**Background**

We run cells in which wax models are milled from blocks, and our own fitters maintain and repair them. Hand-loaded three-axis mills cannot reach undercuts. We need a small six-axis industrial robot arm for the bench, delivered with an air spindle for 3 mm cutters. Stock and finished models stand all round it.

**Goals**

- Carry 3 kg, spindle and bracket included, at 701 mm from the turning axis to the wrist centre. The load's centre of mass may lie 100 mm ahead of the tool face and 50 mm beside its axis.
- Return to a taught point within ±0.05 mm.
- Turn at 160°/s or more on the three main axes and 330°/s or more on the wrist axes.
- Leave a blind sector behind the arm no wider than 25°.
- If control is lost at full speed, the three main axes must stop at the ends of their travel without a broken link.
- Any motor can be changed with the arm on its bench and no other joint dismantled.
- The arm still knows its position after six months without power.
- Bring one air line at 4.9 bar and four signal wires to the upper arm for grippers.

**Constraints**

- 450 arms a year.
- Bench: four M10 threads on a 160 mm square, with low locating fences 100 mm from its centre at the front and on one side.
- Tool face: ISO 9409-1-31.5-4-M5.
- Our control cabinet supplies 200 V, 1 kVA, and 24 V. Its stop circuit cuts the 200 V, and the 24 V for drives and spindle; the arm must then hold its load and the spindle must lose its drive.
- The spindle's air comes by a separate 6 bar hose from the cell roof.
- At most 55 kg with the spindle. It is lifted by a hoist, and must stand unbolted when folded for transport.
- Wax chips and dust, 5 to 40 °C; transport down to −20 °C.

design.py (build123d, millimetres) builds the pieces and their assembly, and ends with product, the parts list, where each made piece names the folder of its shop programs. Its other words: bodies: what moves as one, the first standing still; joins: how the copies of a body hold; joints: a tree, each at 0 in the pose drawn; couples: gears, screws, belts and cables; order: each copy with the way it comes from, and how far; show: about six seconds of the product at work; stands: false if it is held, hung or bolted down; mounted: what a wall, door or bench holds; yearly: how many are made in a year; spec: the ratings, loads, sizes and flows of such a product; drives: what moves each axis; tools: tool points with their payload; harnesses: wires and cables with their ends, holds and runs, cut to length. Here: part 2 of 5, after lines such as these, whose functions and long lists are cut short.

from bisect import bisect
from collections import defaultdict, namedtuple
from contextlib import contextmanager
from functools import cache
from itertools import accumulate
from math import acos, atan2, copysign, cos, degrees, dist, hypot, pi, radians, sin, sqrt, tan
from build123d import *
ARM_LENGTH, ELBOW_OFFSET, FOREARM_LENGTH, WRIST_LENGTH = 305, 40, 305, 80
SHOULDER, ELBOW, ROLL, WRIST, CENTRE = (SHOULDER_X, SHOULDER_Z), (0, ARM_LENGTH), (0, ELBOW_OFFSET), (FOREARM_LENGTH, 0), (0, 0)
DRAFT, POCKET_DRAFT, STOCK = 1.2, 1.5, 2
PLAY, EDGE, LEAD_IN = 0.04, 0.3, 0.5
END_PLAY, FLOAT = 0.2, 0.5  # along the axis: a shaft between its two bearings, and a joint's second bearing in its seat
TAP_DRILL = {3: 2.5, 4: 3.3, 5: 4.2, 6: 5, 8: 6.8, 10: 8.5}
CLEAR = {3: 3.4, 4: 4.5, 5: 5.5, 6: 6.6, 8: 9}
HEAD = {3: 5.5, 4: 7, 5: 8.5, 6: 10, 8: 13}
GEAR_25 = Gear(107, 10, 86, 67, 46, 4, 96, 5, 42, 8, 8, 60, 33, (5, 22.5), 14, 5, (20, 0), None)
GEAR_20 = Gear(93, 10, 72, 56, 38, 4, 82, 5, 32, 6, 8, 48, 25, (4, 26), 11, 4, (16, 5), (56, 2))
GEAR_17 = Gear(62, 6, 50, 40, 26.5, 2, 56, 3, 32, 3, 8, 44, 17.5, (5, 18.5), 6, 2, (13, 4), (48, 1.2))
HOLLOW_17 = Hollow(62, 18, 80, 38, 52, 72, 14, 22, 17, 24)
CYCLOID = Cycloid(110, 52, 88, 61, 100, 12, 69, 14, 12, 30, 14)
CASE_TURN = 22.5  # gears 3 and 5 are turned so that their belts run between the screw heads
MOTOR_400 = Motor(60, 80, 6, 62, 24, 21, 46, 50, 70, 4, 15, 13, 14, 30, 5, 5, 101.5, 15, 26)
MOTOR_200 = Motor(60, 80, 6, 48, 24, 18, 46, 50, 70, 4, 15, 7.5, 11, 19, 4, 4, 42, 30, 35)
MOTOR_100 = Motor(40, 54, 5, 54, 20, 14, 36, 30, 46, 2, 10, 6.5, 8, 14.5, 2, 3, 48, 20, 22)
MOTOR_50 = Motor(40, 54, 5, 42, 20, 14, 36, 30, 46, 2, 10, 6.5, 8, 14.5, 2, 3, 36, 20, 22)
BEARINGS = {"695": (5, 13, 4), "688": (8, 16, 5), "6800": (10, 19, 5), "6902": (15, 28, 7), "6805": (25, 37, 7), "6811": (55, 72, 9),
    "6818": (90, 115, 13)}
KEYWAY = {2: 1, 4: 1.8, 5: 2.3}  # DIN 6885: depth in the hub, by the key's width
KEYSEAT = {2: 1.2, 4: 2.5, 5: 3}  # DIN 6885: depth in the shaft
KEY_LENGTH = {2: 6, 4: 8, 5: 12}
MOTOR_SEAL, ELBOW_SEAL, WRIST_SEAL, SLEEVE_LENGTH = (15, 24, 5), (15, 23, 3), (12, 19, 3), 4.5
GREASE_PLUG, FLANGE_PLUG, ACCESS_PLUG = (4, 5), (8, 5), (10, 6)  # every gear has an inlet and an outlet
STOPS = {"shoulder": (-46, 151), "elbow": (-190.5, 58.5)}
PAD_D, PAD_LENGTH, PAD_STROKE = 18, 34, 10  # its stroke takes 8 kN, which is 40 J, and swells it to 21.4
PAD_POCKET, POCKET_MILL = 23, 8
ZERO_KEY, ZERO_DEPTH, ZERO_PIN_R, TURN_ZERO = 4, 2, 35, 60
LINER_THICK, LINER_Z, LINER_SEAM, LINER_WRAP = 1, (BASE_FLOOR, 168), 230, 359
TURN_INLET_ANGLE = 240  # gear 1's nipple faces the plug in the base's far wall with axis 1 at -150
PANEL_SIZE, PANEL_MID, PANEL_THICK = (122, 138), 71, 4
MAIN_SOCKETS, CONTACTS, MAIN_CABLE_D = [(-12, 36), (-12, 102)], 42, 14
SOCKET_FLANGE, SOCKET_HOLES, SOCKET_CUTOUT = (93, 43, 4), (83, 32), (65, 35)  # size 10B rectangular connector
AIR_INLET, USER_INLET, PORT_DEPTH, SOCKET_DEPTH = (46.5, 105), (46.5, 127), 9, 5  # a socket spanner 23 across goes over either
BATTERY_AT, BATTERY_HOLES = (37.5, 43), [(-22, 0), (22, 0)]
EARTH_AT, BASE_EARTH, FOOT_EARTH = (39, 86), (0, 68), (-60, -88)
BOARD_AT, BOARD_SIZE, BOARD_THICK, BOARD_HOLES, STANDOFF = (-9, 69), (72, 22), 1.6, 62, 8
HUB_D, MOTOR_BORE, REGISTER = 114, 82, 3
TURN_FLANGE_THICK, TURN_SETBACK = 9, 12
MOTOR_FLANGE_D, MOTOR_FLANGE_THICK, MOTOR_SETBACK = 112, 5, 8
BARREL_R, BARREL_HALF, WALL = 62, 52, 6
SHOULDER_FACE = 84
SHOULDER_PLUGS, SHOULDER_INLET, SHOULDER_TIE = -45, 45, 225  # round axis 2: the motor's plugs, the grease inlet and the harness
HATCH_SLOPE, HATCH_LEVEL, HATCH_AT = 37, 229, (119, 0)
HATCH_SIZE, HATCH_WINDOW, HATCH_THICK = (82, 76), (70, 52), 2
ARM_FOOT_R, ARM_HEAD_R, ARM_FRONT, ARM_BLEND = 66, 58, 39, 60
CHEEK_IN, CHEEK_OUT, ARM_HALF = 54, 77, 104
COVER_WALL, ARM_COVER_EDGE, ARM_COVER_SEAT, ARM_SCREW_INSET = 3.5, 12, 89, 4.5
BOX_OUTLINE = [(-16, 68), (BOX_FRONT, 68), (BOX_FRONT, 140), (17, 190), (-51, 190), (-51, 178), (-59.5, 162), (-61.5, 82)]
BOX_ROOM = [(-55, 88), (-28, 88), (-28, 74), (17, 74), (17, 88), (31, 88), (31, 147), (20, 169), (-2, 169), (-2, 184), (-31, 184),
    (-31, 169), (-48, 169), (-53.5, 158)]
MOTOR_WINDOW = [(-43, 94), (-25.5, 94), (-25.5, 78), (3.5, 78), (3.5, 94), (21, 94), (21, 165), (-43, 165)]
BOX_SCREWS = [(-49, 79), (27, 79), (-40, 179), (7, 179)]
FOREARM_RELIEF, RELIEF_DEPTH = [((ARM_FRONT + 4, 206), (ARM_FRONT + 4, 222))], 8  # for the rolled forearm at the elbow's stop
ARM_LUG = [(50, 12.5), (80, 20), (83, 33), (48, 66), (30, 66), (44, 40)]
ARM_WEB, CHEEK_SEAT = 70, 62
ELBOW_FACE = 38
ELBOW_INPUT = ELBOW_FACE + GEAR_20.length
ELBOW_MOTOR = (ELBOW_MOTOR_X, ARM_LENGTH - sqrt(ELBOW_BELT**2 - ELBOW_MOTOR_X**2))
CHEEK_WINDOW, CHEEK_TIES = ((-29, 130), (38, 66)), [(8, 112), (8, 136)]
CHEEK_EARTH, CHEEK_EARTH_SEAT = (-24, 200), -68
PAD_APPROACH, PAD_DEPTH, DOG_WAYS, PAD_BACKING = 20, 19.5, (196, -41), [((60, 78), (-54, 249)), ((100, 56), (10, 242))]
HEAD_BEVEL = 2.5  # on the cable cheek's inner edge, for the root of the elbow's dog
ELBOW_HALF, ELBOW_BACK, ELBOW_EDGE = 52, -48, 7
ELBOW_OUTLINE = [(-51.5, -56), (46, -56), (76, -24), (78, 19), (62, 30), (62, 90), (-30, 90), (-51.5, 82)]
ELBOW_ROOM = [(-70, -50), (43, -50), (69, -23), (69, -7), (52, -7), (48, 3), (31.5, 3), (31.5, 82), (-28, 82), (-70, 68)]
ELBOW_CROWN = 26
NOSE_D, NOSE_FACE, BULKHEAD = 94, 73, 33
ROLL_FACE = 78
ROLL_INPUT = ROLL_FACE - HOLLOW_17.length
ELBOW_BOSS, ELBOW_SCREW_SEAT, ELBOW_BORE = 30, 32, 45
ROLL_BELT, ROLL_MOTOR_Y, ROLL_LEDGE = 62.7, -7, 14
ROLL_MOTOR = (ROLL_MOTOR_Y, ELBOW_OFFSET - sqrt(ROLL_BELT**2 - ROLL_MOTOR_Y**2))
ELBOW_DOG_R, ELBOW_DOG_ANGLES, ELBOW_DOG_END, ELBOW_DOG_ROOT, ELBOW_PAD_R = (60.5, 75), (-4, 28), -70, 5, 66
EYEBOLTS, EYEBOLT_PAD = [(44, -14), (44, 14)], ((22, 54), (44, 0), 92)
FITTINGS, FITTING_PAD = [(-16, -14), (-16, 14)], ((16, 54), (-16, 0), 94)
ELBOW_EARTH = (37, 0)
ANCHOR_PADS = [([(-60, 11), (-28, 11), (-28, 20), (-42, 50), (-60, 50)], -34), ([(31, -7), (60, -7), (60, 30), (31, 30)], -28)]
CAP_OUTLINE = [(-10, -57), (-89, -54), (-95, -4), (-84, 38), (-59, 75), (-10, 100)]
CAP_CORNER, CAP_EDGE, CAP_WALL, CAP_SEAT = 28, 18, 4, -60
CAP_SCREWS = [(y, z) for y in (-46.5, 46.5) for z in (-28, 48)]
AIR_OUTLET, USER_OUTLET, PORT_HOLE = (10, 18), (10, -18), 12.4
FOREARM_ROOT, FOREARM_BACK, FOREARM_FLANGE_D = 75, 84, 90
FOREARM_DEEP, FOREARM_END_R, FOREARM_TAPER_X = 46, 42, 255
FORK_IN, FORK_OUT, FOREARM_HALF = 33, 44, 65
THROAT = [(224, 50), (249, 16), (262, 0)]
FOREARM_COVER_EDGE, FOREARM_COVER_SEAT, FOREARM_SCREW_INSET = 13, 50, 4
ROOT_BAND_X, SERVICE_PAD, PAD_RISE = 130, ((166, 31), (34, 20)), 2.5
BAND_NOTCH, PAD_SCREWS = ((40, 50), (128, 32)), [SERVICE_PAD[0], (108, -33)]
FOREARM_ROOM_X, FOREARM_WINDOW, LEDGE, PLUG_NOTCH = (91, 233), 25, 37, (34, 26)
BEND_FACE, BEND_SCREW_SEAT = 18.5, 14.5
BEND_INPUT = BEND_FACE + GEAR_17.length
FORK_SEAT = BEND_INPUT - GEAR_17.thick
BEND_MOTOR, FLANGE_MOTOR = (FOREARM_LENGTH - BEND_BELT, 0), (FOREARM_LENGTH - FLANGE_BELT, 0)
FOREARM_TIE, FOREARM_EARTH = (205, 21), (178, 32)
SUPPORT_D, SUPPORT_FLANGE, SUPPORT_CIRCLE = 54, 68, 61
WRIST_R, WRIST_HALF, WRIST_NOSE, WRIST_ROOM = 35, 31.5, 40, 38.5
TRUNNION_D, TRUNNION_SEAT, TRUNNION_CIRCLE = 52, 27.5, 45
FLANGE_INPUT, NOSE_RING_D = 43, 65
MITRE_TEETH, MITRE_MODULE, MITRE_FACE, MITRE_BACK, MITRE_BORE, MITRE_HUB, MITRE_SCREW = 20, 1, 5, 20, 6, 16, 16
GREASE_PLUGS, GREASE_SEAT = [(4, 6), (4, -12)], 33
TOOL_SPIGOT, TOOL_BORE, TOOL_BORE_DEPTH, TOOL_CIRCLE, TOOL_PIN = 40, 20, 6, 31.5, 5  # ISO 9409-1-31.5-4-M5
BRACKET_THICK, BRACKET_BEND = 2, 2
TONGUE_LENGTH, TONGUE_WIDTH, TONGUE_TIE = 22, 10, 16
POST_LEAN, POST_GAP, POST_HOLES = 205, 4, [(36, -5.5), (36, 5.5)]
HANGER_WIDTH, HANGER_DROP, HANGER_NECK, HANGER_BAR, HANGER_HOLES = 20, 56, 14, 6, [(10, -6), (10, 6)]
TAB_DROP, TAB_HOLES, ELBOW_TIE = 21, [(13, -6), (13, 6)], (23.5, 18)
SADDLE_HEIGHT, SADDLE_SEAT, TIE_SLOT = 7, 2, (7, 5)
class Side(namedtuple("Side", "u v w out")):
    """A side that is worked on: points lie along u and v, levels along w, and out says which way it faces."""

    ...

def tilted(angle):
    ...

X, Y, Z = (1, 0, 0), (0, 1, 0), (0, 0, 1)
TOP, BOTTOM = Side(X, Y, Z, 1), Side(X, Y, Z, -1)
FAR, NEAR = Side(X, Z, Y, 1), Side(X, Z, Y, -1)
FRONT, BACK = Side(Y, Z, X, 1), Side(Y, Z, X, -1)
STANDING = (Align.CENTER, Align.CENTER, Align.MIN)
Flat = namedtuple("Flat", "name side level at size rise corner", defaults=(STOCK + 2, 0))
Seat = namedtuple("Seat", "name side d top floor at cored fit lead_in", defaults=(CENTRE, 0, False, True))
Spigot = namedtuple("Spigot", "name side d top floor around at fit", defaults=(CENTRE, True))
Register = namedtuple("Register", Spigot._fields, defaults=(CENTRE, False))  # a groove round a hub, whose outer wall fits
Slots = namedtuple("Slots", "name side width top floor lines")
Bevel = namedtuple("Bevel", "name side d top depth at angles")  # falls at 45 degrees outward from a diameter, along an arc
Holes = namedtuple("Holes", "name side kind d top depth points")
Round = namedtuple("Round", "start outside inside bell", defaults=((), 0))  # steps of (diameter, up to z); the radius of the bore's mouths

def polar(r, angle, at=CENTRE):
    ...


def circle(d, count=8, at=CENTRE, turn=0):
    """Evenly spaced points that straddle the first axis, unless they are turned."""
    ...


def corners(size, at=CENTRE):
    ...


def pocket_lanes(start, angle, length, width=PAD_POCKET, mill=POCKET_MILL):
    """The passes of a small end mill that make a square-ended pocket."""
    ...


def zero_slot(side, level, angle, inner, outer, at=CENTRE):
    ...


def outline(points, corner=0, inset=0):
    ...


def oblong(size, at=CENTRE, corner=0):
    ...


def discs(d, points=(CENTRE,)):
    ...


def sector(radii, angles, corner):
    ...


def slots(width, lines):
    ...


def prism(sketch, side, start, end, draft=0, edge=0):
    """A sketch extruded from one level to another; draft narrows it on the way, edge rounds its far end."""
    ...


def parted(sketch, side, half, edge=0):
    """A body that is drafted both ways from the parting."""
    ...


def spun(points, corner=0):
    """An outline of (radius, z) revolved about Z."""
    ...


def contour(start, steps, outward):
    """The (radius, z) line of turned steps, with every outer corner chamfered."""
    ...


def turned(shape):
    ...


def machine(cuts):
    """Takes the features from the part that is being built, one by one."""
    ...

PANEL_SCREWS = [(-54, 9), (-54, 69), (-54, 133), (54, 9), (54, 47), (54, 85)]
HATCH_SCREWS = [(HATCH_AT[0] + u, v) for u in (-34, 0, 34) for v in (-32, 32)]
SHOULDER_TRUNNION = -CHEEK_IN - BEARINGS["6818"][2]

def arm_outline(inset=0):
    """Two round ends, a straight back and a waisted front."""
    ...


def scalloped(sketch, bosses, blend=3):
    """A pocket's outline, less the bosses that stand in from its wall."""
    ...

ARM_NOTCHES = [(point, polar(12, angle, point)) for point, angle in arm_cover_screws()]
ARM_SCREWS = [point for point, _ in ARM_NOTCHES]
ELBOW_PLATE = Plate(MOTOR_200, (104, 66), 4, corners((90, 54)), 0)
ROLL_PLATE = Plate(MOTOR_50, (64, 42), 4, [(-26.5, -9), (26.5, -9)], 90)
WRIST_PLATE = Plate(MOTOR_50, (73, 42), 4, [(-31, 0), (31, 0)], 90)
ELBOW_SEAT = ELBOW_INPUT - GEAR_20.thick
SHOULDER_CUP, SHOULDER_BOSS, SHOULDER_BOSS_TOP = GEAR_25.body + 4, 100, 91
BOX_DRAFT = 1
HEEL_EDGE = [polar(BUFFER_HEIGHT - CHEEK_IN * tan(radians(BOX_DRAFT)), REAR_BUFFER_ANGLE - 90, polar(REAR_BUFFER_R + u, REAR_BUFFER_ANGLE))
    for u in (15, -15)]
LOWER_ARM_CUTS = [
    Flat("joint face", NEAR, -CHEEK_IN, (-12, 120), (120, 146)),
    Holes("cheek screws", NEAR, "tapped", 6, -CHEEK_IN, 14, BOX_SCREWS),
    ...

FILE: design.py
@cache
def lower_arm_form():
    """The drive cheek, with the box that holds motor 3."""
    face = CHEEK_OUT + STOCK
    with BuildPart() as form:
        add(prism(arm_outline(), FAR, CHEEK_IN, face, DRAFT))
        add(prism(outline(ARM_LUG, 4), FAR, CHEEK_IN, ARM_WEB, DRAFT))
        add(prism(outline(BOX_OUTLINE + HEEL_EDGE, 5), FAR, CHEEK_IN, -CHEEK_IN - STOCK, BOX_DRAFT))
        add(prism(discs(SHOULDER_BOSS), FAR, face, SHOULDER_BOSS_TOP + STOCK, DRAFT, 6))
        add(prism(oblong((78, 54), (-10, 223), 8), FAR, face, CHEEK_IN + WALL, POCKET_DRAFT, 3), mode=Mode.SUBTRACT)
        add(prism(discs(GEAR_20.flange - 3, [ELBOW]), FAR, face, ELBOW_SEAT + STOCK, POCKET_DRAFT, 3), mode=Mode.SUBTRACT)
        add(prism(discs(GEAR_20.body - 2 * STOCK, [ELBOW]), FAR, ELBOW_SEAT + STOCK, CHEEK_IN, POCKET_DRAFT), mode=Mode.SUBTRACT)
    return form.part


@cache
def box_room():
    """Motor 3 goes in through the window, and its plugs through the notch."""
    with BuildPart() as room:
        add(prism(outline(BOX_ROOM, 5), FAR, -CHEEK_IN - STOCK, CHEEK_IN - WALL, BOX_DRAFT, 2))
        add(prism(outline(MOTOR_WINDOW, 4), FAR, CHEEK_IN - WALL - 4, CHEEK_OUT + STOCK))
    return room.part


def shoulder_cup():
    with BuildPart() as cup:
        add(prism(discs(SHOULDER_BOSS), FAR, CHEEK_IN, ARM_WEB, POCKET_DRAFT, 3))
        add(prism(discs(SHOULDER_CUP - 2 * STOCK), FAR, ARM_WEB, SHOULDER_FACE - 3 - STOCK, POCKET_DRAFT, 3))
    return cup.part


def make_lower_arm():
    with BuildPart() as arm:
        add(lower_arm_form())
        add([box_room(), shoulder_cup()], mode=Mode.SUBTRACT)
        machine(LOWER_ARM_CUTS)
    return arm.part


ELBOW_TRUNNION = -CHEEK_IN - BEARINGS["6811"][2]
# Where the elbow's dog meets each of its two pads, and the way it pushes
DOG_ENDS = [face - stop for face, stop in zip(ELBOW_DOG_ANGLES[::-1], STOPS["elbow"])]
ELBOW_PADS = [(polar(ELBOW_PAD_R, angle, ELBOW), angle + push) for angle, push in zip(DOG_ENDS, (90, -90))]
CABLE_CHEEK_CUTS = [
    Flat("cover face", NEAR, -CHEEK_OUT, (0, 150), (140, 440)),
    Holes("cover screws", NEAR, "tapped", 4, -CHEEK_OUT, 9.2, ARM_SCREWS),
    Holes("screw seats", NEAR, "flat", 12, -CHEEK_OUT, CHEEK_OUT - CHEEK_SEAT, BOX_SCREWS),
    *(Seat("saddle seat", NEAR, 20, -CHEEK_SEAT - STOCK, -CHEEK_SEAT, at) for at in CHEEK_TIES),
    Seat("earth seat", NEAR, 20, CHEEK_EARTH_SEAT - STOCK, CHEEK_EARTH_SEAT, CHEEK_EARTH),
    Holes("earth screw", FAR, "tapped through", 4, -CHEEK_IN, -CHEEK_IN - CHEEK_EARTH_SEAT, [CHEEK_EARTH]),
    Holes("tie saddles", FAR, "tapped through", 4, -CHEEK_IN, CHEEK_SEAT - CHEEK_IN, CHEEK_TIES),
    Flat("joint face", FAR, -CHEEK_IN, (0, 150), (140, 440)),
    Seat("shoulder bearing", FAR, BEARINGS["6818"][1], -CHEEK_IN, SHOULDER_TRUNNION - FLOAT, CENTRE, 102, True),
    Seat("elbow bearing", FAR, BEARINGS["6811"][1], -CHEEK_IN, ELBOW_TRUNNION - FLOAT, ELBOW, 64, True),
    Holes("screws", FAR, "drilled", CLEAR[6], -CHEEK_IN, 9, BOX_SCREWS),
    Slots("pad pockets", FAR, POCKET_MILL, -CHEEK_IN, -CHEEK_IN - PAD_DEPTH,
        [line for start, push in ELBOW_PADS for line in pocket_lanes(polar(-PAD_APPROACH, push, start), push, PAD_APPROACH + PAD_LENGTH)]),
    Slots("dog's way", FAR, POCKET_MILL, -CHEEK_IN, -CHEEK_IN - PAD_DEPTH,
        [tuple(polar(u, angle + 90, polar(ARM_HEAD_R - 0.5 + POCKET_MILL / 2, angle, ELBOW)) for u in (-10, 10)) for angle in DOG_WAYS]),
    Bevel("bevel for the dog's root", FAR, 2 * (ARM_HEAD_R - HEAD_BEVEL), -CHEEK_IN, HEAD_BEVEL + 1, ELBOW, sorted(DOG_ENDS)),
    Slots("forearm relief", FAR, 20, -CHEEK_IN, -CHEEK_IN - RELIEF_DEPTH, FOREARM_RELIEF),
]


@cache
def cable_cheek_form():
    joint, face, floor = STOCK - CHEEK_IN, -CHEEK_OUT - STOCK, -CHEEK_SEAT - STOCK
    with BuildPart() as form:
        add(prism(arm_outline(), FAR, joint, face, DRAFT))
        with BuildSketch(mode=Mode.PRIVATE) as tray:
            add(scalloped(arm_outline(5), slots(11, ARM_NOTCHES) + [oblong(*backing, 12) for backing in PAD_BACKING]))
            add(oblong((160, 140), (0, -6)), mode=Mode.SUBTRACT)
            fillet(tray.vertices().group_by(Axis.Y)[0], 4)
        add(prism(tray.sketch, FAR, face, floor, POCKET_DRAFT), mode=Mode.SUBTRACT)
        add(prism(oblong((72, 50), (-11, 50), 4), FAR, face, SHOULDER_TRUNNION - 4, POCKET_DRAFT), mode=Mode.SUBTRACT)
        add(prism(discs(105), FAR, face, joint, POCKET_DRAFT), mode=Mode.SUBTRACT)
        add(prism(discs(80, [ELBOW]), FAR, floor, ELBOW_TRUNNION - 4, DRAFT))
        add(prism(discs(14, [CHEEK_EARTH]), FAR, floor, CHEEK_EARTH_SEAT - STOCK, DRAFT))
        add(prism(discs(66, [ELBOW]), FAR, ELBOW_TRUNNION - 4, joint, POCKET_DRAFT), mode=Mode.SUBTRACT)
        add(prism(oblong(CHEEK_WINDOW[1], CHEEK_WINDOW[0], 8), FAR, floor, joint, POCKET_DRAFT), mode=Mode.SUBTRACT)
    return form.part


def make_cable_cheek():
    with BuildPart() as cheek:
        add(cable_cheek_form())
        machine(CABLE_CHEEK_CUTS)
    return cheek.part


Cover = namedtuple("Cover", "outline rim top edge seat notches screw at size pulleys")
ARM_COVER = Cover(arm_outline, CHEEK_OUT, ARM_HALF, ARM_COVER_EDGE, ARM_COVER_SEAT, ARM_NOTCHES, 4, (0, 150), (140, 440), {FAR: [ELBOW_MOTOR, ELBOW]})


def cover_form(cover, side):
    return prism(cover.outline(0.5), side, side.out * (cover.rim - STOCK), side.out * cover.top, POCKET_DRAFT, cover.edge)


def cover_room(cover, side):
    rim, top = side.out * (cover.rim - STOCK), side.out * cover.top
    with BuildPart() as room:
        add(prism(cover.outline(0.5 + COVER_WALL), side, rim, top - side.out * COVER_WALL, POCKET_DRAFT, cover.edge - COVER_WALL))
        add(prism(slots(HEAD[cover.screw] + 6, cover.notches), side, top, rim, POCKET_DRAFT), mode=Mode.SUBTRACT)
    return room.part


def cover_cuts(cover, side):
    inside, floor = side._replace(out=-side.out), side.out * (cover.top - COVER_WALL)
    return [
        Flat("rim", inside, side.out * cover.rim, cover.at, cover.size),
        *([Holes("room for the pulley screws", inside, "flat", 12, floor, 1, cover.pulleys[side])] if side in cover.pulleys else []),
        Slots("screw notches", side, HEAD[cover.screw] + 1, side.out * cover.top, side.out * cover.seat, cover.notches),
        Holes("screws", side, "drilled", CLEAR[cover.screw], side.out * cover.seat, cover.seat - cover.rim + 0.1,
            [point for point, _ in cover.notches]),
    ]


def side_cover(cover, side):
    with BuildPart() as part:
        add(cover_form(cover, side))
        add(cover_room(cover, side), mode=Mode.SUBTRACT)
        machine(cover_cuts(cover, side))
    return part.part


def make_arm_belt_cover():
    return side_cover(ARM_COVER, FAR)


def make_arm_cable_cover():
    return side_cover(ARM_COVER, NEAR)


# ================================================================ elbow housing
POST_SCREWS = [polar(v, POST_LEAN + 90, polar(POST_GAP + u, POST_LEAN, ROLL)) for u, v in POST_HOLES]
ROLL_PLATE_SCREWS = [(ROLL_MOTOR[0] + y, ROLL_MOTOR[1] + z) for y, z in ROLL_PLATE.slots]
ROLL_RING = ROLL_INPUT + HOLLOW_17.case_length
ELBOW_CUTS = [
    Flat("cover face", BACK, ELBOW_BACK, (0, 18), (120, 160)),
    Holes("cover screws", BACK, "tapped", 4, ELBOW_BACK, 10, CAP_SCREWS),
    Seat("gear 4 screw seat", BACK, 59, BULKHEAD - STOCK, BULKHEAD, ROLL, 38),
    Flat("motor ledges", BACK, ROLL_LEDGE, (ROLL_MOTOR_Y, -31), (67, 34), 3, 8.5),
    Holes("motor plate screws", BACK, "tapped", 4, ROLL_LEDGE, 8, ROLL_PLATE_SCREWS),
    Holes("earth and post screws", BACK, "tapped", 4, ELBOW_BACK, 7.5, [ELBOW_EARTH, *POST_SCREWS]),
    Holes("tab screws", BACK, "tapped", 3, ELBOW_BACK, 7, [(ELBOW_TIE[0] + u, ELBOW_TIE[1] + v) for u, v in TAB_HOLES]),
    Seat("nose face", FRONT, NOSE_D + 1, NOSE_FACE + 5, NOSE_FACE, ROLL, 74),
    Seat("output ring room", FRONT, HOLLOW_17.output + 2, NOSE_FACE, ROLL_RING - 2, ROLL, 56),
    Seat("gear 4 pilot", FRONT, HOLLOW_17.case, ROLL_RING - 2, ROLL_INPUT, ROLL, 38, True),
    Seat("pulley way", FRONT, 44, ROLL_INPUT, BULKHEAD - 1, ROLL, 38),
    Holes("gear 4 screws", FRONT, "drilled", CLEAR[3], ROLL_INPUT, ROLL_INPUT - BULKHEAD + 0.5, circle(HOLLOW_17.case_circle, at=ROLL)),
    zero_slot(FRONT, NOSE_FACE, 0, 38, 48, ROLL),
    Seat("gear 3 room", FAR, GEAR_20.body + 4, ELBOW_HALF, ELBOW_FACE + 3),
    Seat("gear 3 pilot", FAR, GEAR_20.output, ELBOW_FACE + 3, ELBOW_FACE, fit=True),
    Holes("gear 3 screws", FAR, "drilled", CLEAR[6], ELBOW_FACE, ELBOW_FACE - ELBOW_BOSS + 0.5, circle(GEAR_20.out_circle)),
    zero_slot(FAR, ELBOW_HALF, 90, 50, 76),
    Seat("trunnion end", NEAR, 66, ELBOW_TRUNNION - STOCK, ELBOW_TRUNNION, cored=38),
    Spigot("bearing seat", NEAR, BEARINGS["6811"][0], ELBOW_TRUNNION, -CHEEK_IN, 66),
    Seat("harness way", NEAR, ELBOW_BORE, ELBOW_TRUNNION, WALL + 1 - ELBOW_HALF, cored=38, fit=True),
    Seat("gear 3 screw seat", NEAR, ELBOW_BORE - 1, ELBOW_BOSS, ELBOW_SCREW_SEAT),
    *(Flat("pad", TOP, top, at, (size[0] + 6, size[1] + 6)) for size, at, top in (FITTING_PAD, EYEBOLT_PAD)),
    Holes("eyebolts", TOP, "tapped", 8, EYEBOLT_PAD[2], 16, EYEBOLTS),
    Holes("user's fittings", TOP, "tapped", 4, FITTING_PAD[2], 8, FITTINGS),
]


def crowned(inset):
    """The housing's section along the forearm, with its two large upper corners."""
    top = max(z for _, z in ELBOW_OUTLINE) - inset
    half = ELBOW_HALF + 0.5 - inset
    with BuildSketch() as section:
        add(outline([(-half, -70), (half, -70), (half, top - 0.5), (0, top + 1), (-half, top - 0.5)]))
        fillet(section.vertices().group_by(Axis.Y)[-2], ELBOW_CROWN - inset)
    return prism(section.sketch, FRONT, -110, 100)


def elbow_dog():
    """A long arc, struck on its ends, whose root is blended into the housing's side; the pad's 8 kN bend it with 27 MPa."""
    plan = sector(ELBOW_DOG_R, ELBOW_DOG_ANGLES, 2)
    with BuildSketch() as foot:
        add(plan)
        offset(amount=ELBOW_DOG_ROOT + 0.5)
        Circle(ELBOW_DOG_R[1] + 1, mode=Mode.INTERSECT)
    with BuildPart() as dog:
        add(prism(discs(3 * ELBOW_DOG_R[1]), FAR, -40, -ELBOW_HALF))
        add(prism(plan, FAR, -ELBOW_HALF, ELBOW_DOG_END, DRAFT, 1))
        fillet(dog.faces().filter_by(Plane.XZ).sort_by(Axis.Y)[1].inner_wires()[0].edges(), ELBOW_DOG_ROOT)
        add(prism(foot.sketch, FAR, -40, ELBOW_DOG_END - 1, DRAFT), mode=Mode.INTERSECT)
    return dog.part


@cache
def elbow_form():
    with BuildPart() as form:
        with BuildSketch(mode=Mode.PRIVATE) as side_view:
            add(outline([(x - 20, z - 7 * (z > 0)) if x < ELBOW_BACK else (x, z) for x, z in ELBOW_OUTLINE], ELBOW_EDGE + 3))
        add(parted(side_view.sketch, FAR, ELBOW_HALF, 3))
        add(parted(oblong((200, 220), (ELBOW_OUTLINE[0][0] + 100, 20)), FAR, ELBOW_HALF + 5), mode=Mode.INTERSECT)
        add(crowned(0), mode=Mode.INTERSECT)
        add(FRONT.at(ROLL, 0) * spun([(0, 50), (NOSE_D / 2, 50), (NOSE_D / 2, NOSE_FACE + STOCK), (0, NOSE_FACE + STOCK + 1.5)]))
        add(prism(discs(60), FAR, 1 - ELBOW_HALF, ELBOW_TRUNNION - STOCK, DRAFT))
        add(elbow_dog())
        for (long, wide), (x, _), top in (FITTING_PAD, EYEBOLT_PAD):
            add(parted(oblong((long, 12), (x, top + STOCK - 6), 2), FAR, wide / 2))
    return form.part


@cache
def elbow_room():
    with BuildPart() as room:
        add(prism(outline(ELBOW_ROOM, 5), FAR, WALL - ELBOW_HALF, ELBOW_HALF - WALL))
        add(crowned(WALL), mode=Mode.INTERSECT)
        add(prism(discs(GEAR_20.body + 16), FAR, ELBOW_HALF, ELBOW_BOSS, edge=4), mode=Mode.SUBTRACT)
        for y, z in ROLL_PLATE_SCREWS:
            add(prism(oblong((40, 40), (y + copysign(14, y), z - 14), 5), FRONT, ROLL_LEDGE - STOCK, ROLL_LEDGE + 14), mode=Mode.SUBTRACT)
        add(prism(slots(11, [((y, z), (1.2 * y, z)) for y, z in CAP_SCREWS]), FRONT, -80, ELBOW_BACK + 17), mode=Mode.SUBTRACT)
        for pad, front in ANCHOR_PADS:
            add(prism(outline(pad, 4), FRONT, -80, front), mode=Mode.SUBTRACT)
        add(FRONT.at(ROLL, 0) * spun([(0, 20), (20, 20), (20, ROLL_INPUT + STOCK), (29, ROLL_INPUT + STOCK), (29, ROLL_RING), (38, ROLL_RING),
            (38, 85), (0, 85)]))
        add(prism(discs(40), FAR, -30, ELBOW_TRUNNION - 8))
    return room.part


def elbow_dish():
    """The cast hollow in which gear 3 lies."""
    return prism(discs(GEAR_20.body), FAR, ELBOW_HALF, ELBOW_FACE + 3 + STOCK, POCKET_DRAFT, 3)


def make_elbow_housing():
    with BuildPart() as housing:
        add(elbow_form())
        add([elbow_room(), elbow_dish()], mode=Mode.SUBTRACT)
        machine(ELBOW_CUTS)
    return housing.part


BUSH_END = 3 + WALL - ELBOW_HALF - ELBOW_TRUNNION
ELBOW_BUSH = Round(-3, [(53, 0), (ELBOW_BORE + 0.08, BUSH_END)], [(35, BUSH_END)], 4)
# Acetal loses its press in the cold, so a barb behind the housing's wall keeps the bush in
BARB_R, BARB_BACK, BARB_LAND, BARB_LEAD = ELBOW_BORE / 2 + 0.3, 0.5, 1, 1.5
BUSH_BARB = [(ELBOW_BUSH.outside[-1][0] / 2, BUSH_END - BARB_LEAD - BARB_LAND - BARB_BACK), (BARB_R, BUSH_END - BARB_LEAD - BARB_LAND),
    (BARB_R, BUSH_END - BARB_LEAD), (BARB_R - LEAD_IN, BUSH_END)]


def make_elbow_bush():
    """Lines the hollow trunnion, with a rounded mouth at each end for the harness."""
    bore = ELBOW_BUSH.inside[0][0] / 2
    with BuildPart() as bush:
        with BuildSketch(Plane.XZ) as section:
            add(outline([*contour(ELBOW_BUSH.start, ELBOW_BUSH.outside, 1)[:-2], *BUSH_BARB, (bore, BUSH_END), (bore, ELBOW_BUSH.start)]))
            fillet(section.vertices().group_by(Axis.X)[0], ELBOW_BUSH.bell)
        revolve(axis=Axis.Z)
    return bush.part


CAP_NOTCHES = [((y, z), (1.25 * y, z)) for y, z in CAP_SCREWS]
BROW = tilted(degrees(atan2(CAP_OUTLINE[4][1] - CAP_OUTLINE[3][1], CAP_OUTLINE[4][0] - CAP_OUTLINE[3][0])))
BROW_LEVEL = Vector(BROW.w).dot(FAR.at(CAP_OUTLINE[3], 0).origin)
ELBOW_COVER_CUTS = [
    Flat("rim", FRONT, ELBOW_BACK, (0, 18), (120, 160)),
    Slots("screw notches", BACK, HEAD[4] + 1, -97, CAP_SEAT, CAP_NOTCHES),
    Holes("screws", BACK, "drilled", CLEAR[4], CAP_SEAT, ELBOW_BACK - CAP_SEAT + 0.1, CAP_SCREWS),
    Holes("user ports", BROW, "drilled", PORT_HOLE, BROW_LEVEL, CAP_WALL + 0.5, [AIR_OUTLET, USER_OUTLET]),
]


def elbow_cap(inset):
    half = ELBOW_HALF - inset
    with BuildPart() as cap:
        add(prism(outline(CAP_OUTLINE, CAP_CORNER - inset, inset), FAR, -60, 60))
        add(prism(outline([(0, -half - 2), (0, half + 2), (-120, half - 3), (-120, 3 - half)]), TOP, -80, 120), mode=Mode.INTERSECT)
        fillet([e for e in cap.edges() if abs(e.center().Y) > 1], CAP_EDGE - inset)
        split(bisect_by=Plane.YZ.offset(ELBOW_BACK + STOCK), keep=Keep.BOTTOM)
    return cap.part


@cache
def elbow_cover_room():
    with BuildPart() as room:
        add(elbow_cap(CAP_WALL))
        add(prism(slots(15, CAP_NOTCHES), FRONT, -100, ELBOW_BACK + STOCK, DRAFT), mode=Mode.SUBTRACT)
    return room.part


def make_elbow_cover():
    with BuildPart() as cover:
        add(elbow_cap(0))
        add(elbow_cover_room(), mode=Mode.SUBTRACT)
        machine(ELBOW_COVER_CUTS)
    return cover.part


# ================================================================ forearm
def forearm_outline(inset=0):
    """Parallel up to the fork, then tapering to the round end."""
    run = FOREARM_LENGTH - FOREARM_TAPER_X
    touch = degrees(atan2(FOREARM_DEEP, -run) - acos(FOREARM_END_R / hypot(run, FOREARM_DEEP)))
    deep, r, back = FOREARM_DEEP - inset, FOREARM_END_R - inset, FOREARM_BACK + inset
    knee = FOREARM_TAPER_X - inset * tan(radians(90 - touch) / 2)
    with BuildSketch() as sketch:
        with BuildLine():
            Polyline(polar(r, touch, WRIST), (knee, deep), (back, deep), (back, -deep), (knee, -deep), polar(r, -touch, WRIST))
            ThreePointArc(polar(r, -touch, WRIST), polar(r, 0, WRIST), polar(r, touch, WRIST))
        make_face()
        fillet(sketch.vertices().group_by(Axis.X)[1], 400 - inset)
        fillet(sketch.vertices().group_by(Axis.X)[0], 15 - inset)
    return sketch.sketch


FOREARM_NOTCHES = [((x, s * (FOREARM_DEEP - FOREARM_SCREW_INSET)), (x, s * (FOREARM_DEEP + 8))) for x in (ROOT_BAND_X - 4, FOREARM_TAPER_X)
    for s in (1, -1)]
FOREARM_NOTCHES += [(polar(FOREARM_END_R - FOREARM_SCREW_INSET, 0, WRIST), polar(FOREARM_END_R + 8, 0, WRIST))]
FOREARM_SCREWS = [point for point, _ in FOREARM_NOTCHES]

FOREARM_COVER = Cover(forearm_outline, FORK_OUT, FOREARM_HALF, FOREARM_COVER_EDGE, FOREARM_COVER_SEAT, FOREARM_NOTCHES, 3, (210, 0), (290, 110),
    {FAR: [BEND_MOTOR, WRIST], NEAR: [FLANGE_MOTOR, WRIST]})
GUIDE_TUBE = Round(6, [(15.8, ROLL_FACE), (23.8, ROLL_FACE + 2), (16 - PLAY, FOREARM_ROOM_X[0])], [(13, FOREARM_ROOM_X[0])])
FOREARM_CUTS = [
    Flat("belt side", FAR, FORK_OUT, FOREARM_COVER.at, FOREARM_COVER.size),
    Seat("gear 5 recess", FAR, GEAR_17.flange + 1, FORK_OUT, FORK_SEAT, WRIST),
    Seat("gear 5 mouth", FAR, GEAR_17.body, FORK_SEAT, FORK_SEAT - 1.2 * LEAD_IN, WRIST, fit=True),
    Holes("gear 5 screws", FAR, "tapped through", 3, FORK_SEAT, FORK_SEAT - FORK_IN, circle(GEAR_17.case_circle, 8, WRIST, CASE_TURN)),
    Holes("cover screws", FAR, "tapped", 3, FORK_OUT, 7, FOREARM_SCREWS),
    Holes("motor 5 plate", FAR, "tapped through", 4, FORK_OUT, FORK_OUT - LEDGE, [(BEND_MOTOR[0], z) for z, _ in WRIST_PLATE.slots]),
    Holes("earth screw", FAR, "tapped through", 4, FORK_OUT, FORK_OUT - LEDGE, [FOREARM_EARTH]),
    Holes("zero pin", FAR, "reamed", ZERO_KEY, FORK_OUT, FORK_OUT - FORK_IN + 1, [polar(ZERO_PIN_R, -90, WRIST)]),
    Flat("support side", NEAR, -FORK_OUT, FOREARM_COVER.at, FOREARM_COVER.size),
    Seat("support recess", NEAR, SUPPORT_FLANGE + 1, -FORK_OUT, -FORK_SEAT, WRIST),
    Seat("support pilot", NEAR, SUPPORT_D, -FORK_SEAT, 1 - FORK_IN, WRIST, fit=True),
    Seat("gear 5 pilot", NEAR, GEAR_17.body, FORK_IN - 1, FORK_SEAT + 1, WRIST, fit=True, lead_in=False),
    Holes("support screws", NEAR, "tapped through", 3, -FORK_SEAT, FORK_SEAT - FORK_IN, circle(SUPPORT_CIRCLE, 4, WRIST)),
    Holes("cover screws", NEAR, "tapped", 3, -FORK_OUT, 7, FOREARM_SCREWS),
    Holes("tab screws", NEAR, "tapped through", 3, -FORK_OUT, FORK_OUT - LEDGE, [(FOREARM_TIE[0] + v, FOREARM_TIE[1] + u) for u, v in TAB_HOLES]),
    Holes("motor 6 plate", NEAR, "tapped through", 4, -FORK_OUT, FORK_OUT - LEDGE, [(FLANGE_MOTOR[0], z) for z, _ in WRIST_PLATE.slots]),
    Flat("root face", BACK, FOREARM_ROOT, CENTRE, (100, 100)),
    Seat("gear 4 pilot", BACK, HOLLOW_17.output, FOREARM_ROOT, ROLL_FACE, fit=True),
    Seat("tube flange", BACK, 24, ROLL_FACE, ROLL_FACE + 2),
    Seat("tube", BACK, 16, ROLL_FACE + 2, FOREARM_ROOM_X[0] + 1, fit=True),
    Holes("gear 4 screws", BACK, "tapped", 3, ROLL_FACE, 7, circle(HOLLOW_17.out_circle, 12)),
    zero_slot(BACK, FOREARM_ROOT, 0, 38, 48),
    Holes("pad screws", TOP, "tapped through", 4, FOREARM_DEEP + PAD_RISE, WALL + PAD_RISE, PAD_SCREWS),
]


@cache
def forearm_form():
    half, top = FORK_OUT + STOCK + 1, FOREARM_DEEP + PAD_RISE
    with BuildPart() as gap:
        for way in (1, -1):
            add(prism(oblong((180, 2 * FORK_IN), (FOREARM_LENGTH - 10, 0)), TOP, 0, way * 52, -DRAFT))
        add(prism(outline([(400, 50), *THROAT, *[(x, -z) for x, z in THROAT[-2::-1]], (400, -50)]), FAR, -50, 50), mode=Mode.INTERSECT)
    with BuildPart() as form:
        with BuildSketch(mode=Mode.PRIVATE) as side_view:
            add(forearm_outline())
            add(oblong((ROOT_BAND_X + 4 - FOREARM_BACK + 1, 2 * top), ((ROOT_BAND_X + 4 + FOREARM_BACK - 1) / 2, 0), 5))
            add(discs(12, FOREARM_SCREWS[2:4]))
        add(prism(side_view.sketch, FAR, -50, 50))
        add(parted(oblong((300, 2 * half), (FOREARM_BACK - 0.5 + 150, 0)), TOP, 52), mode=Mode.INTERSECT)
        add([gap.part, prism(oblong(*BAND_NOTCH, 3), TOP, FOREARM_DEEP, top + 1, -20)], mode=Mode.SUBTRACT)
        add(prism(oblong(SERVICE_PAD[1], SERVICE_PAD[0], 3), TOP, FOREARM_DEEP - 1, top, 20))
        add(FRONT.at(CENTRE, 0) * spun([(0, FOREARM_ROOT - STOCK - 1.5), (FOREARM_FLANGE_D / 2, FOREARM_ROOT - STOCK),
            (FOREARM_FLANGE_D / 2, FOREARM_BACK + 4), (0, FOREARM_BACK + 4)]))
    return form.part


@cache
def forearm_room():
    back, front = FOREARM_ROOM_X
    deep = FOREARM_DEEP - WALL + 1
    with BuildPart() as room:
        add(prism(outline([(back, -deep), (front - 11, -deep), (front + 4, -19), (front + 19, 0), (front + 4, 19), (front - 11, deep), (back, deep)],
            4), FAR, -LEDGE, LEDGE))
        add(prism(oblong((front - back - 2, 2 * FOREARM_WINDOW), ((back + front) / 2, 0), 3), FAR, -52, 52))
        for (x, _), side in ((FLANGE_MOTOR, FAR), (BEND_MOTOR, NEAR)):
            add(prism(oblong(PLUG_NOTCH, (x - 2, -FOREARM_WINDOW), 4), side, 0, side.out * 52))
    return room.part


def make_forearm():
    with BuildPart() as forearm:
        add(forearm_form())
        add(forearm_room(), mode=Mode.SUBTRACT)
        machine(FOREARM_CUTS)
    return forearm.part


def make_bend_belt_cover():
    return side_cover(FOREARM_COVER, FAR)


def make_flange_belt_cover():
    return side_cover(FOREARM_COVER, NEAR)


# ================================================================ wrist
CAP_17_LIP, CAP_17_PORTS = -1, circle(34, 2)
CAP_17 = Round(-5, [(26 - PLAY, -3), (GEAR_17.flange, 0), (GEAR_17.mouth - 2, 4)],
    [(WRIST_SEAL[1], WRIST_SEAL[2] - 5), (16, CAP_17_LIP - END_PLAY), (BEARINGS["6800"][1], 4)])
WRIST_SCREWS = circle(GEAR_17.out_circle, GEAR_17.out_count)
WRIST_CUTS = [
    Flat("gear side", FAR, WRIST_HALF, CENTRE, (80, 80)),
    Seat("gear 5 room", FAR, GEAR_17.body + 2, WRIST_HALF, BEND_FACE + 1.5),
    Seat("gear 5 pilot", FAR, GEAR_17.output, BEND_FACE + 1.5, BEND_FACE, fit=True),
    Holes("gear 5 screws", FAR, "drilled", CLEAR[3], BEND_FACE, BEND_FACE - BEND_SCREW_SEAT + 0.5, WRIST_SCREWS),
    Holes("zero pin", FAR, "reamed", ZERO_KEY, WRIST_HALF, 5, [(ZERO_PIN_R, 0)]),
    Flat("trunnion side", NEAR, -WRIST_HALF, CENTRE, (80, 80)),
    Seat("trunnion pilot", NEAR, TRUNNION_D, -WRIST_HALF, -TRUNNION_SEAT, fit=True),
    Seat("mitre room", NEAR, WRIST_ROOM, -TRUNNION_SEAT, BEND_SCREW_SEAT),
    Holes("trunnion screws", NEAR, "tapped", 3, -TRUNNION_SEAT, 7, circle(TRUNNION_CIRCLE, 4)),
    Flat("nose face", FRONT, WRIST_NOSE, CENTRE, (70, 70)),
    Seat("cap pilot", FRONT, 26, WRIST_NOSE, 12, fit=True),
    Holes("gear 6 screws", FRONT, "tapped", 3, WRIST_NOSE, 7.5, circle(GEAR_17.case_circle)),
    Holes("grease ways to gear 6", FRONT, "drilled", TAP_DRILL[4], WRIST_NOSE, 35, CAP_17_PORTS),
    Holes("plug seats", TOP, "flat", 9, WRIST_R, WRIST_R - GREASE_SEAT, GREASE_PLUGS),
    Holes("grease ways", TOP, "drilled", TAP_DRILL[4], GREASE_SEAT, 22, GREASE_PLUGS),
    Holes("grease plugs", TOP, "tapped", 4, GREASE_SEAT, 9.5, GREASE_PLUGS),
]


def wrist_form():
    half, nose = WRIST_HALF + STOCK + 1, WRIST_NOSE + STOCK + 1
    with BuildPart() as form:
        add(prism(discs(2 * WRIST_R), FAR, -half - 1, half + 1))
        add(prism(discs(GEAR_17.flange), FRONT, 0, nose + 1))
        add(parted(oblong((2 * nose, 2 * half)), TOP, WRIST_R + 1), mode=Mode.INTERSECT)
    return form.part


def make_wrist_body():
    with BuildPart() as wrist:
        add(wrist_form())
        machine(WRIST_CUTS)
    return wrist.part


# ================================================================ turned pieces of the drives
def bolt_circle(d, points, top, bottom):
    return Holes("screws", TOP, "drilled", CLEAR[d], top, top - bottom + 0.1, points)


def keyseat(key, d, z):
    run = (KEY_LENGTH[key] - key) / 2
    return Slots("keyseat", FRONT, key, d / 2, d / 2 - KEYSEAT[key], [((0, z - run), (0, z + run))])


def motor_screws(motor):
    return circle(motor.circle, 4)[:: 4 // motor.screws]


def turned_piece(shape, cuts=()):
    with BuildPart() as piece:
        add(turned(shape))
        machine(cuts)
    return piece.part


def grease_ports(points, top, bottom):
    return Holes("grease ports", TOP, "tapped through", GREASE_PLUG[0], top, top - bottom, points)


def cap_register(cap, gear):
    """Goes over the gear's ground pilot, while the cap's hub stays clear of the teeth."""
    return Register("register", TOP, cap.outside[-1][0], 0, -gear.pilot[1] - END_PLAY, gear.pilot[0])


# Each motor flange is piloted in the turret, and its register centres the gear
TURN_FLANGE = Round(-TURN_SETBACK, [(MOTOR_BORE - PLAY, -TURN_FLANGE_THICK), (HUB_D, REGISTER)],
    [(MOTOR_400.pilot, -TURN_FLANGE_THICK), (18, -1 - MOTOR_SEAL[2]), (MOTOR_SEAL[1], -1), (CYCLOID.output + 2, 0), (CYCLOID.case, REGISTER)])
TURN_INLET, TURN_MOUTH_R, NIPPLE_ANGLE = (0, -TURN_FLANGE_THICK / 2), 38, 180 - TURN_INLET_ANGLE
NIPPLE = Side((*polar(1, NIPPLE_ANGLE + 90), 0), Z, (*polar(1, NIPPLE_ANGLE), 0), 1)
TURN_FLANGE_CUTS = [
    bolt_circle(5, circle(CYCLOID.case_circle, CYCLOID.case_count), 0, -TURN_FLANGE_THICK),
    Holes("motor screws", BOTTOM, "tapped", 4, -TURN_SETBACK, 7, motor_screws(MOTOR_400)),
    Holes("grease way", NIPPLE, "drilled", TAP_DRILL[4], HUB_D / 2, HUB_D / 2 - TURN_MOUTH_R, [TURN_INLET]),
    Holes("grease inlet", NIPPLE, "tapped", GREASE_PLUG[0], HUB_D / 2, 7, [TURN_INLET]),
    Holes("grease mouth", TOP, "drilled", CLEAR[5], -1, 5.5, [polar(TURN_MOUTH_R, NIPPLE_ANGLE)]),
]
CARRIER_D, CARRIER_COLLAR = 62, -6.5  # the wave generator, 61.3 over its lobes, passes the carrier's seat
MOTOR_FLANGE = Round(-MOTOR_SETBACK, [(MOTOR_BORE - PLAY, -MOTOR_FLANGE_THICK), (MOTOR_FLANGE_D, REGISTER)],
    [(CARRIER_D + 1.6, CARRIER_COLLAR), (CARRIER_D, 0), (GEAR_25.flange, REGISTER)])
O_RING, CARRIER_END, CARRIER_GROOVE = (59, 1.5), 4, (59.7, -5.1, -3.1)  # root, from, to: squeezes the O-ring by 23%
GREASE_GROOVE, GROOVE_DEPTH = [polar(d / 2, SHOULDER_PLUGS - SHOULDER_INLET) for d in (GEAR_25.case_circle, CARRIER_D - 2)], 1.5
SEAL_CARRIER = Round(0.1 - MOTOR_SETBACK, [(CARRIER_D + 1.4, CARRIER_COLLAR), (CARRIER_D - PLAY, -GROOVE_DEPTH), (GEAR_25.mouth - 4, CARRIER_END)],
    [(MOTOR_400.pilot, -4.8), (18, CARRIER_END - MOTOR_SEAL[2]), (MOTOR_SEAL[1], CARRIER_END)])
MOTOR_FLANGE_CUTS = [
    bolt_circle(5, circle(GEAR_25.case_circle), 0, -MOTOR_FLANGE_THICK),
    Holes("motor screws", TOP, "tapped through", 4, 0, MOTOR_SETBACK, motor_screws(MOTOR_400)),
    Holes("grease way", TOP, "drilled", TAP_DRILL[4], 0, MOTOR_FLANGE_THICK + 0.1, GREASE_GROOVE[:1]),
    Slots("grease groove", TOP, 3, 0, -GROOVE_DEPTH, [GREASE_GROOVE]),
]
CAP_20_LIP, CAP_20_PORTS = -4, circle(40, 2, turn=90)
CAP_20 = Round(-8, [(34, -4), (GEAR_20.flange, 0), (GEAR_20.mouth - 1, 3)],
    [(ELBOW_SEAL[1], ELBOW_SEAL[2] - 8), (21, CAP_20_LIP - END_PLAY), (BEARINGS["6902"][1], 3)])
CAP_20_CUTS = [bolt_circle(5, circle(GEAR_20.case_circle), 0, -4), grease_ports(CAP_20_PORTS, 3, -4), cap_register(CAP_20, GEAR_20)]
CAP_17_CUTS = [bolt_circle(3, circle(GEAR_17.case_circle), 0, -3), grease_ports(CAP_17_PORTS, 4, -3), cap_register(CAP_17, GEAR_17)]
SUPPORT_CAP = Round(35, [(SUPPORT_D - PLAY, FORK_SEAT), (SUPPORT_FLANGE, 42), (44, 46)], [(BEARINGS["6805"][1], 44 + FLOAT), (33, 46)])
SUPPORT_CAP_CUTS = [bolt_circle(3, circle(SUPPORT_CIRCLE, 4), 42, FORK_SEAT)]
PULLEY_Y, CROSS_COLLAR = FORK_OUT + MOTOR_50.shoulder, MITRE_BACK + 2
CROSS_JOURNAL, TRUNNION_END = PULLEY_Y - SLEEVE_LENGTH, PULLEY_Y - 0.5
TRUNNION = Round(CROSS_COLLAR, [(26, TRUNNION_SEAT), (TRUNNION_D - PLAY, WRIST_HALF), (28, 37), (BEARINGS["6805"][0], TRUNNION_END)],
    [(19, CROSS_COLLAR + 5), (16, CROSS_JOURNAL - 5 - END_PLAY), (19, TRUNNION_END)])
TRUNNION_CUTS = [bolt_circle(3, circle(TRUNNION_CIRCLE, 4), WRIST_HALF, TRUNNION_SEAT)]
NOSE_RING_Z, NOSE_SCREW_SEAT = (GEAR_17.thick, 29), 26
NOSE_RING = Round(NOSE_RING_Z[0], [(NOSE_RING_D, NOSE_RING_Z[1])], [(GEAR_17.body, GEAR_17.length - 1.5), (TOOL_SPIGOT + 5, NOSE_RING_Z[1])])
NOSE_RING_CUTS = [Holes("counterbores", TOP, "flat", 6, NOSE_RING_Z[1], NOSE_RING_Z[1] - NOSE_SCREW_SEAT, circle(GEAR_17.case_circle)),
    bolt_circle(3, circle(GEAR_17.case_circle), NOSE_SCREW_SEAT, NOSE_RING_Z[0]), zero_slot(TOP, NOSE_RING_Z[1], 180, 20, 36)]

TOOL_FLANGE_BACK, TOOL_FLANGE_SEAT = FLANGE_INPUT + GEAR_17.length - WRIST_LENGTH, -3.5
TOOL_FLANGE = Round(TOOL_FLANGE_BACK - 1.5, [(TOOL_SPIGOT + 4, -8), (TOOL_SPIGOT, 0)],
    [(GEAR_17.output, TOOL_FLANGE_BACK), (TAP_DRILL[8], -TOOL_BORE_DEPTH), (TOOL_BORE, 0)])
TOOL_SCREWS, TOOL_PIN_AT = circle(TOOL_CIRCLE, 4), (TOOL_CIRCLE / 2, 0)
TOOL_FLANGE_CUTS = [
    Holes("counterbores", TOP, "flat", 6, 0, -TOOL_FLANGE_SEAT, WRIST_SCREWS),
    bolt_circle(3, WRIST_SCREWS, TOOL_FLANGE_SEAT, TOOL_FLANGE_BACK),
    Holes("tool screws", TOP, "tapped through", 5, 0, -TOOL_FLANGE_BACK, TOOL_SCREWS),
    Holes("tool pin", TOP, "reamed", TOOL_PIN, 0, 7, [TOOL_PIN_AT]),
    Holes("grease outlet", TOP, "tapped through", 8, -TOOL_BORE_DEPTH, -TOOL_FLANGE_BACK - TOOL_BORE_DEPTH, [CENTRE]),
    Slots("zero slot", TOP, ZERO_KEY, 0, -5, [(polar(TOOL_SPIGOT / 2 - 1, 180), polar(TOOL_SPIGOT / 2 + 3, 180))]),
]

CAM_KEY_17, CAM_KEY_20, PULLEY_KEY_SMALL, PULLEY_KEY_LARGE = 10, 12, 4, 5.75
ELBOW_PULLEY_Z, BEND_PULLEY_Z = ELBOW_INPUT - CHEEK_OUT - MOTOR_200.shoulder, BEND_INPUT - PULLEY_Y
SEAT_LARGE, SEAT_SMALL = MOTOR_200.end - MOTOR_200.shoulder, MOTOR_50.end - MOTOR_50.shoulder
CAM_END_17 = [(10, 4), (12.5, GEAR_17.cam[0]), (GEAR_17.bore - 0.02, GEAR_17.cam[1]), (5, GEAR_17.cam[1] + 4)]
MITRE_TIP, MITRE_FLAT = 9, 2.5
ELBOW_SHAFT = Round(ELBOW_PULLEY_Z - SEAT_LARGE, [(MOTOR_200.shaft - 0.02, CAP_20_LIP), (15, 3), (18, GEAR_20.cam[0]),
    (GEAR_20.bore - 0.02, GEAR_20.cam[1]), (8, GEAR_20.cam[1] + 5)])
ELBOW_SHAFT_CUTS = [keyseat(4, 11, CAM_KEY_20), keyseat(4, 11, ELBOW_PULLEY_Z - PULLEY_KEY_LARGE),
    Holes("end screw", BOTTOM, "tapped", 4, ELBOW_SHAFT.start, 8, [CENTRE])]
BEND_SHAFT = Round(BEND_PULLEY_Z - SEAT_SMALL, [(MOTOR_50.shaft - 0.02, CAP_17_LIP), *CAM_END_17])
BEND_SHAFT_CUTS = [keyseat(2, 6, CAM_KEY_17), keyseat(2, 8, BEND_PULLEY_Z - PULLEY_KEY_SMALL),
    Holes("end screw", BOTTOM, "tapped", 3, BEND_SHAFT.start, 6, [CENTRE])]
FLANGE_SHAFT = Round(MITRE_TIP - FLANGE_INPUT, [(MITRE_BORE - 0.02, MITRE_BACK - FLANGE_INPUT), *CAM_END_17])
FLANGE_SHAFT_CUTS = [keyseat(2, 6, CAM_KEY_17), Slots("flat", FRONT, 5, 3, MITRE_FLAT,
    [((-6, MITRE_SCREW - FLANGE_INPUT), (6, MITRE_SCREW - FLANGE_INPUT))])]
CROSS_SHAFT = Round(MITRE_TIP, [(MITRE_BORE - 0.02, MITRE_BACK), (12.5, CROSS_COLLAR), (10, CROSS_JOURNAL),
    (MOTOR_50.shaft - 0.02, PULLEY_Y + SEAT_SMALL)])
CROSS_SHAFT_CUTS = [keyseat(2, 8, PULLEY_Y + PULLEY_KEY_SMALL), Slots("flat", FRONT, 5, 3, MITRE_FLAT, [((-6, MITRE_SCREW), (6, MITRE_SCREW))]),
    Holes("end screw", TOP, "tapped", 3, PULLEY_Y + SEAT_SMALL, 6, [CENTRE])]


def make_turn_motor_flange():
    return turned_piece(TURN_FLANGE, TURN_FLANGE_CUTS)


def make_motor_flange():
    return turned_piece(MOTOR_FLANGE, MOTOR_FLANGE_CUTS)


def make_seal_carrier():
    """Centres and seals the motor in the motor flange's bore, and draws out with the motor and its wave generator."""
    with BuildPart() as carrier:
        add(turned(SEAL_CARRIER))
        add(tube(GEAR_25.flange, *CARRIER_GROOVE), mode=Mode.SUBTRACT)
    return carrier.part


def make_elbow_input_cap():
    return turned_piece(CAP_20, CAP_20_CUTS)


def make_wrist_input_cap():
    return turned_piece(CAP_17, CAP_17_CUTS)


def make_support_cap():
    return turned_piece(SUPPORT_CAP, SUPPORT_CAP_CUTS)


def make_wrist_trunnion():
    return turned_piece(TRUNNION, TRUNNION_CUTS)


def make_nose_ring():
    return turned_piece(NOSE_RING, NOSE_RING_CUTS)


def make_tool_flange():
    return turned_piece(TOOL_FLANGE, TOOL_FLANGE_CUTS)


def make_elbow_shaft():
    return turned_piece(ELBOW_SHAFT, ELBOW_SHAFT_CUTS)


def make_bend_shaft():
    return turned_piece(BEND_SHAFT, BEND_SHAFT_CUTS)


def make_flange_shaft():
    return turned_piece(FLANGE_SHAFT, FLANGE_SHAFT_CUTS)


def make_cross_shaft():
    return turned_piece(CROSS_SHAFT, CROSS_SHAFT_CUTS)


def make_guide_tube():
    return turned_piece(GUIDE_TUBE)


# ================================================================ bought HTD pulleys
# The driven pulley has both flanges; the motor's has none, so that the belt slides onto it
Tooth = namedtuple("Tooth", "pitch line groove depth tip back width")
TOOTH_3M, TOOTH_5M, FLANK = Tooth(3, 0.38, 1.85, 1.3, 0.3, 1.2, 6), Tooth(5, 0.57, 3.2, 2.2, 0.5, 1.7, 9), 8
Pulley = namedtuple("Pulley", "tooth teeth flange face bore key boss", defaults=(0,))
LARGE_PULLEY = Pulley(TOOTH_5M, 20, 1, 10, MOTOR_200.shaft, 4)
SMALL_PULLEY = Pulley(TOOTH_3M, 20, 0.75, 7, MOTOR_50.shaft, 2)
ROLL_PULLEY = Pulley(TOOTH_3M, 32, 0.75, 7, HOLLOW_17.shaft, 0, 7)
ROLL_BOSS_D, ROLL_FLAT, ROLL_SET_Z = 32, 10.4, 3.5
ROLL_MOTOR_FACE = ROLL_LEDGE - ROLL_PLATE.thick


def tip_d(pulley):
    return round(pulley.teeth * pulley.tooth.pitch / pi - 2 * pulley.tooth.line, 2)


def pulley_length(pulley):
    return pulley.boss + pulley.face + 2 * pulley.flange


ROLL_PULLEY_Z = ROLL_MOTOR_FACE + MOTOR_100.shoulder + pulley_length(ROLL_PULLEY) - ROLL_INPUT


def toothed_pulley(pulley, flanged):
    tooth, r, length = pulley.tooth, tip_d(pulley) / 2, pulley_length(pulley)
    root = [polar(tooth.groove / 2, angle, (r - tooth.depth + tooth.groove / 2, 0)) for angle in (90 + FLANK, 180, 270 - FLANK)]
    with BuildSketch() as groove:
        with BuildLine():
            ThreePointArc(*root)
            Polyline(root[2], polar(tooth.depth, -FLANK, root[2]), polar(tooth.depth, FLANK, root[0]), root[0])
        make_face()
    with BuildPart() as part:
        with BuildSketch() as teeth:
            Circle(r)
            add([groove.sketch.rotate(Axis.Z, k * 360 / pulley.teeth) for k in range(pulley.teeth)], mode=Mode.SUBTRACT)
            fillet([v for v in teeth.vertices() if hypot(v.X, v.Y) > r - 0.01], tooth.tip)
        extrude(amount=length)
        for z in (pulley.boss, length - pulley.flange) * flanged:
            add(prism(discs(round(2 * (r + tooth.back + 1))), TOP, z, z + pulley.flange))
        if pulley.boss:
            Cylinder(ROLL_BOSS_D / 2, pulley.boss, align=STANDING)
            add([prism(discs(3, [(0, ROLL_SET_Z)]), side, 0, ROLL_BOSS_D) for side in (FRONT, FAR)], mode=Mode.SUBTRACT)
        else:
            Box(pulley.bore / 2 + KEYWAY[pulley.key], pulley.key, length, align=(Align.MIN, Align.CENTER, Align.MIN), mode=Mode.SUBTRACT)
        Hole(pulley.bore / 2)
    return part.part


# ================================================================ sheet pieces
def sheet_piece(flat, thick, cuts=()):
    with BuildPart() as piece:
        extrude(flat, thick, dir=Z)
        machine(cuts)
    return piece.part


def disc_flat(d, screw):
    with BuildSketch() as flat:
        Circle(d / 2)
        Circle(CLEAR[screw] / 2, mode=Mode.SUBTRACT)
    return flat.sketch


CAM_WASHER_D, CAM_WASHER_THICK = 19, 4


def make_cam_retainer():
    return sheet_piece(disc_flat(CAM_WASHER_D, MOTOR_400.end_screw), CAM_WASHER_THICK)


def plate_flat(plate):
    """The slots let the motor slide to tension its belt."""
    with BuildSketch() as flat:
        RectangleRounded(*plate.size, 5)
        Circle(plate.motor.pilot / 2 + 0.2, mode=Mode.SUBTRACT)
        with Locations(*plate.slots):
            SlotCenterToCenter(3, CLEAR[4], rotation=plate.slide, mode=Mode.SUBTRACT)
    return flat.sketch


def plate_cuts(plate):
    return [Holes("motor screws", TOP, "tapped through", 4, plate.thick, plate.thick, motor_screws(plate.motor))]


def motor_plate(plate):
    return sheet_piece(plate_flat(plate), plate.thick, plate_cuts(plate))


def make_elbow_motor_plate():
    return motor_plate(ELBOW_PLATE)


def make_roll_motor_plate():
    return motor_plate(ROLL_PLATE)


def make_wrist_motor_plate():
    return motor_plate(WRIST_PLATE)


def hatch_flat():
    with BuildSketch() as flat:
        add(oblong(HATCH_SIZE, HATCH_AT, 8))
        add(discs(CLEAR[4], HATCH_SCREWS), mode=Mode.SUBTRACT)
    return flat.sketch


def make_turret_hatch():
    return sheet_piece(hatch_flat(), HATCH_THICK)


def cover_liner_flat():
    return arm_outline(ARM_COVER_EDGE + 2)


def make_cover_liner():
    """The harness slides on this sheet in the cable cover, at the shoulder and at the elbow"""
    return sheet_piece(cover_liner_flat(), LINER_THICK)


SOCKET_SCREWS = [point for at in MAIN_SOCKETS for point in corners(SOCKET_HOLES, at)]
BOARD_POSTS = [(BOARD_AT[0] + s * BOARD_HOLES / 2, BOARD_AT[1]) for s in (-1, 1)]
BATTERY_SCREWS = [(BATTERY_AT[0], BATTERY_AT[1] + u) for u, _ in BATTERY_HOLES]
PANEL_CUTS = [
    Holes("socket screws", TOP, "tapped through", 4, PANEL_THICK, PANEL_THICK, SOCKET_SCREWS),
    Holes("earth screw", TOP, "tapped through", 4, PANEL_THICK, PANEL_THICK, [EARTH_AT]),
    Holes("battery screws", TOP, "tapped through", 3, PANEL_THICK, PANEL_THICK, BATTERY_SCREWS),
    Holes("standoffs", TOP, "drilled", 4.2, PANEL_THICK, PANEL_THICK + 1, BOARD_POSTS),
]


def panel_flat():
    with BuildSketch() as flat:
        add(oblong(PANEL_SIZE, (0, PANEL_MID), 4))
        add(discs(CLEAR[4], PANEL_SCREWS), mode=Mode.SUBTRACT)
        add(discs(PORT_HOLE, [AIR_INLET, USER_INLET]), mode=Mode.SUBTRACT)
        with Locations(*MAIN_SOCKETS):
            RectangleRounded(*SOCKET_CUTOUT, 2, mode=Mode.SUBTRACT)
    return flat.sketch


def make_connector_panel():
    return sheet_piece(panel_flat(), PANEL_THICK, PANEL_CUTS)


# An angle's foot lies on z = 0 toward +x, and its leg rises at x = 0; each is a list of (width, up to), and the leg has a slot or a waist for a tie.
# Every one is screwed to a casting.
Angle = namedtuple("Angle", "foot holes leg slots", defaults=((),))
WAISTED = [(TONGUE_WIDTH, TONGUE_TIE - 3), (TONGUE_WIDTH - 4, TONGUE_TIE + 3), (TONGUE_WIDTH, TONGUE_LENGTH)]


def foot_holes(kind, d, points):
    return Holes("screws", TOP, kind, d, BRACKET_THICK, BRACKET_THICK, points)


def slotted_angle(holes, drop):
    return Angle([(HANGER_WIDTH, holes[0][0] + 4)], foot_holes("cut", CLEAR[3], holes), [(HANGER_WIDTH, 10), (HANGER_NECK, drop)],
        [drop - HANGER_BAR - TIE_SLOT[1] / 2])
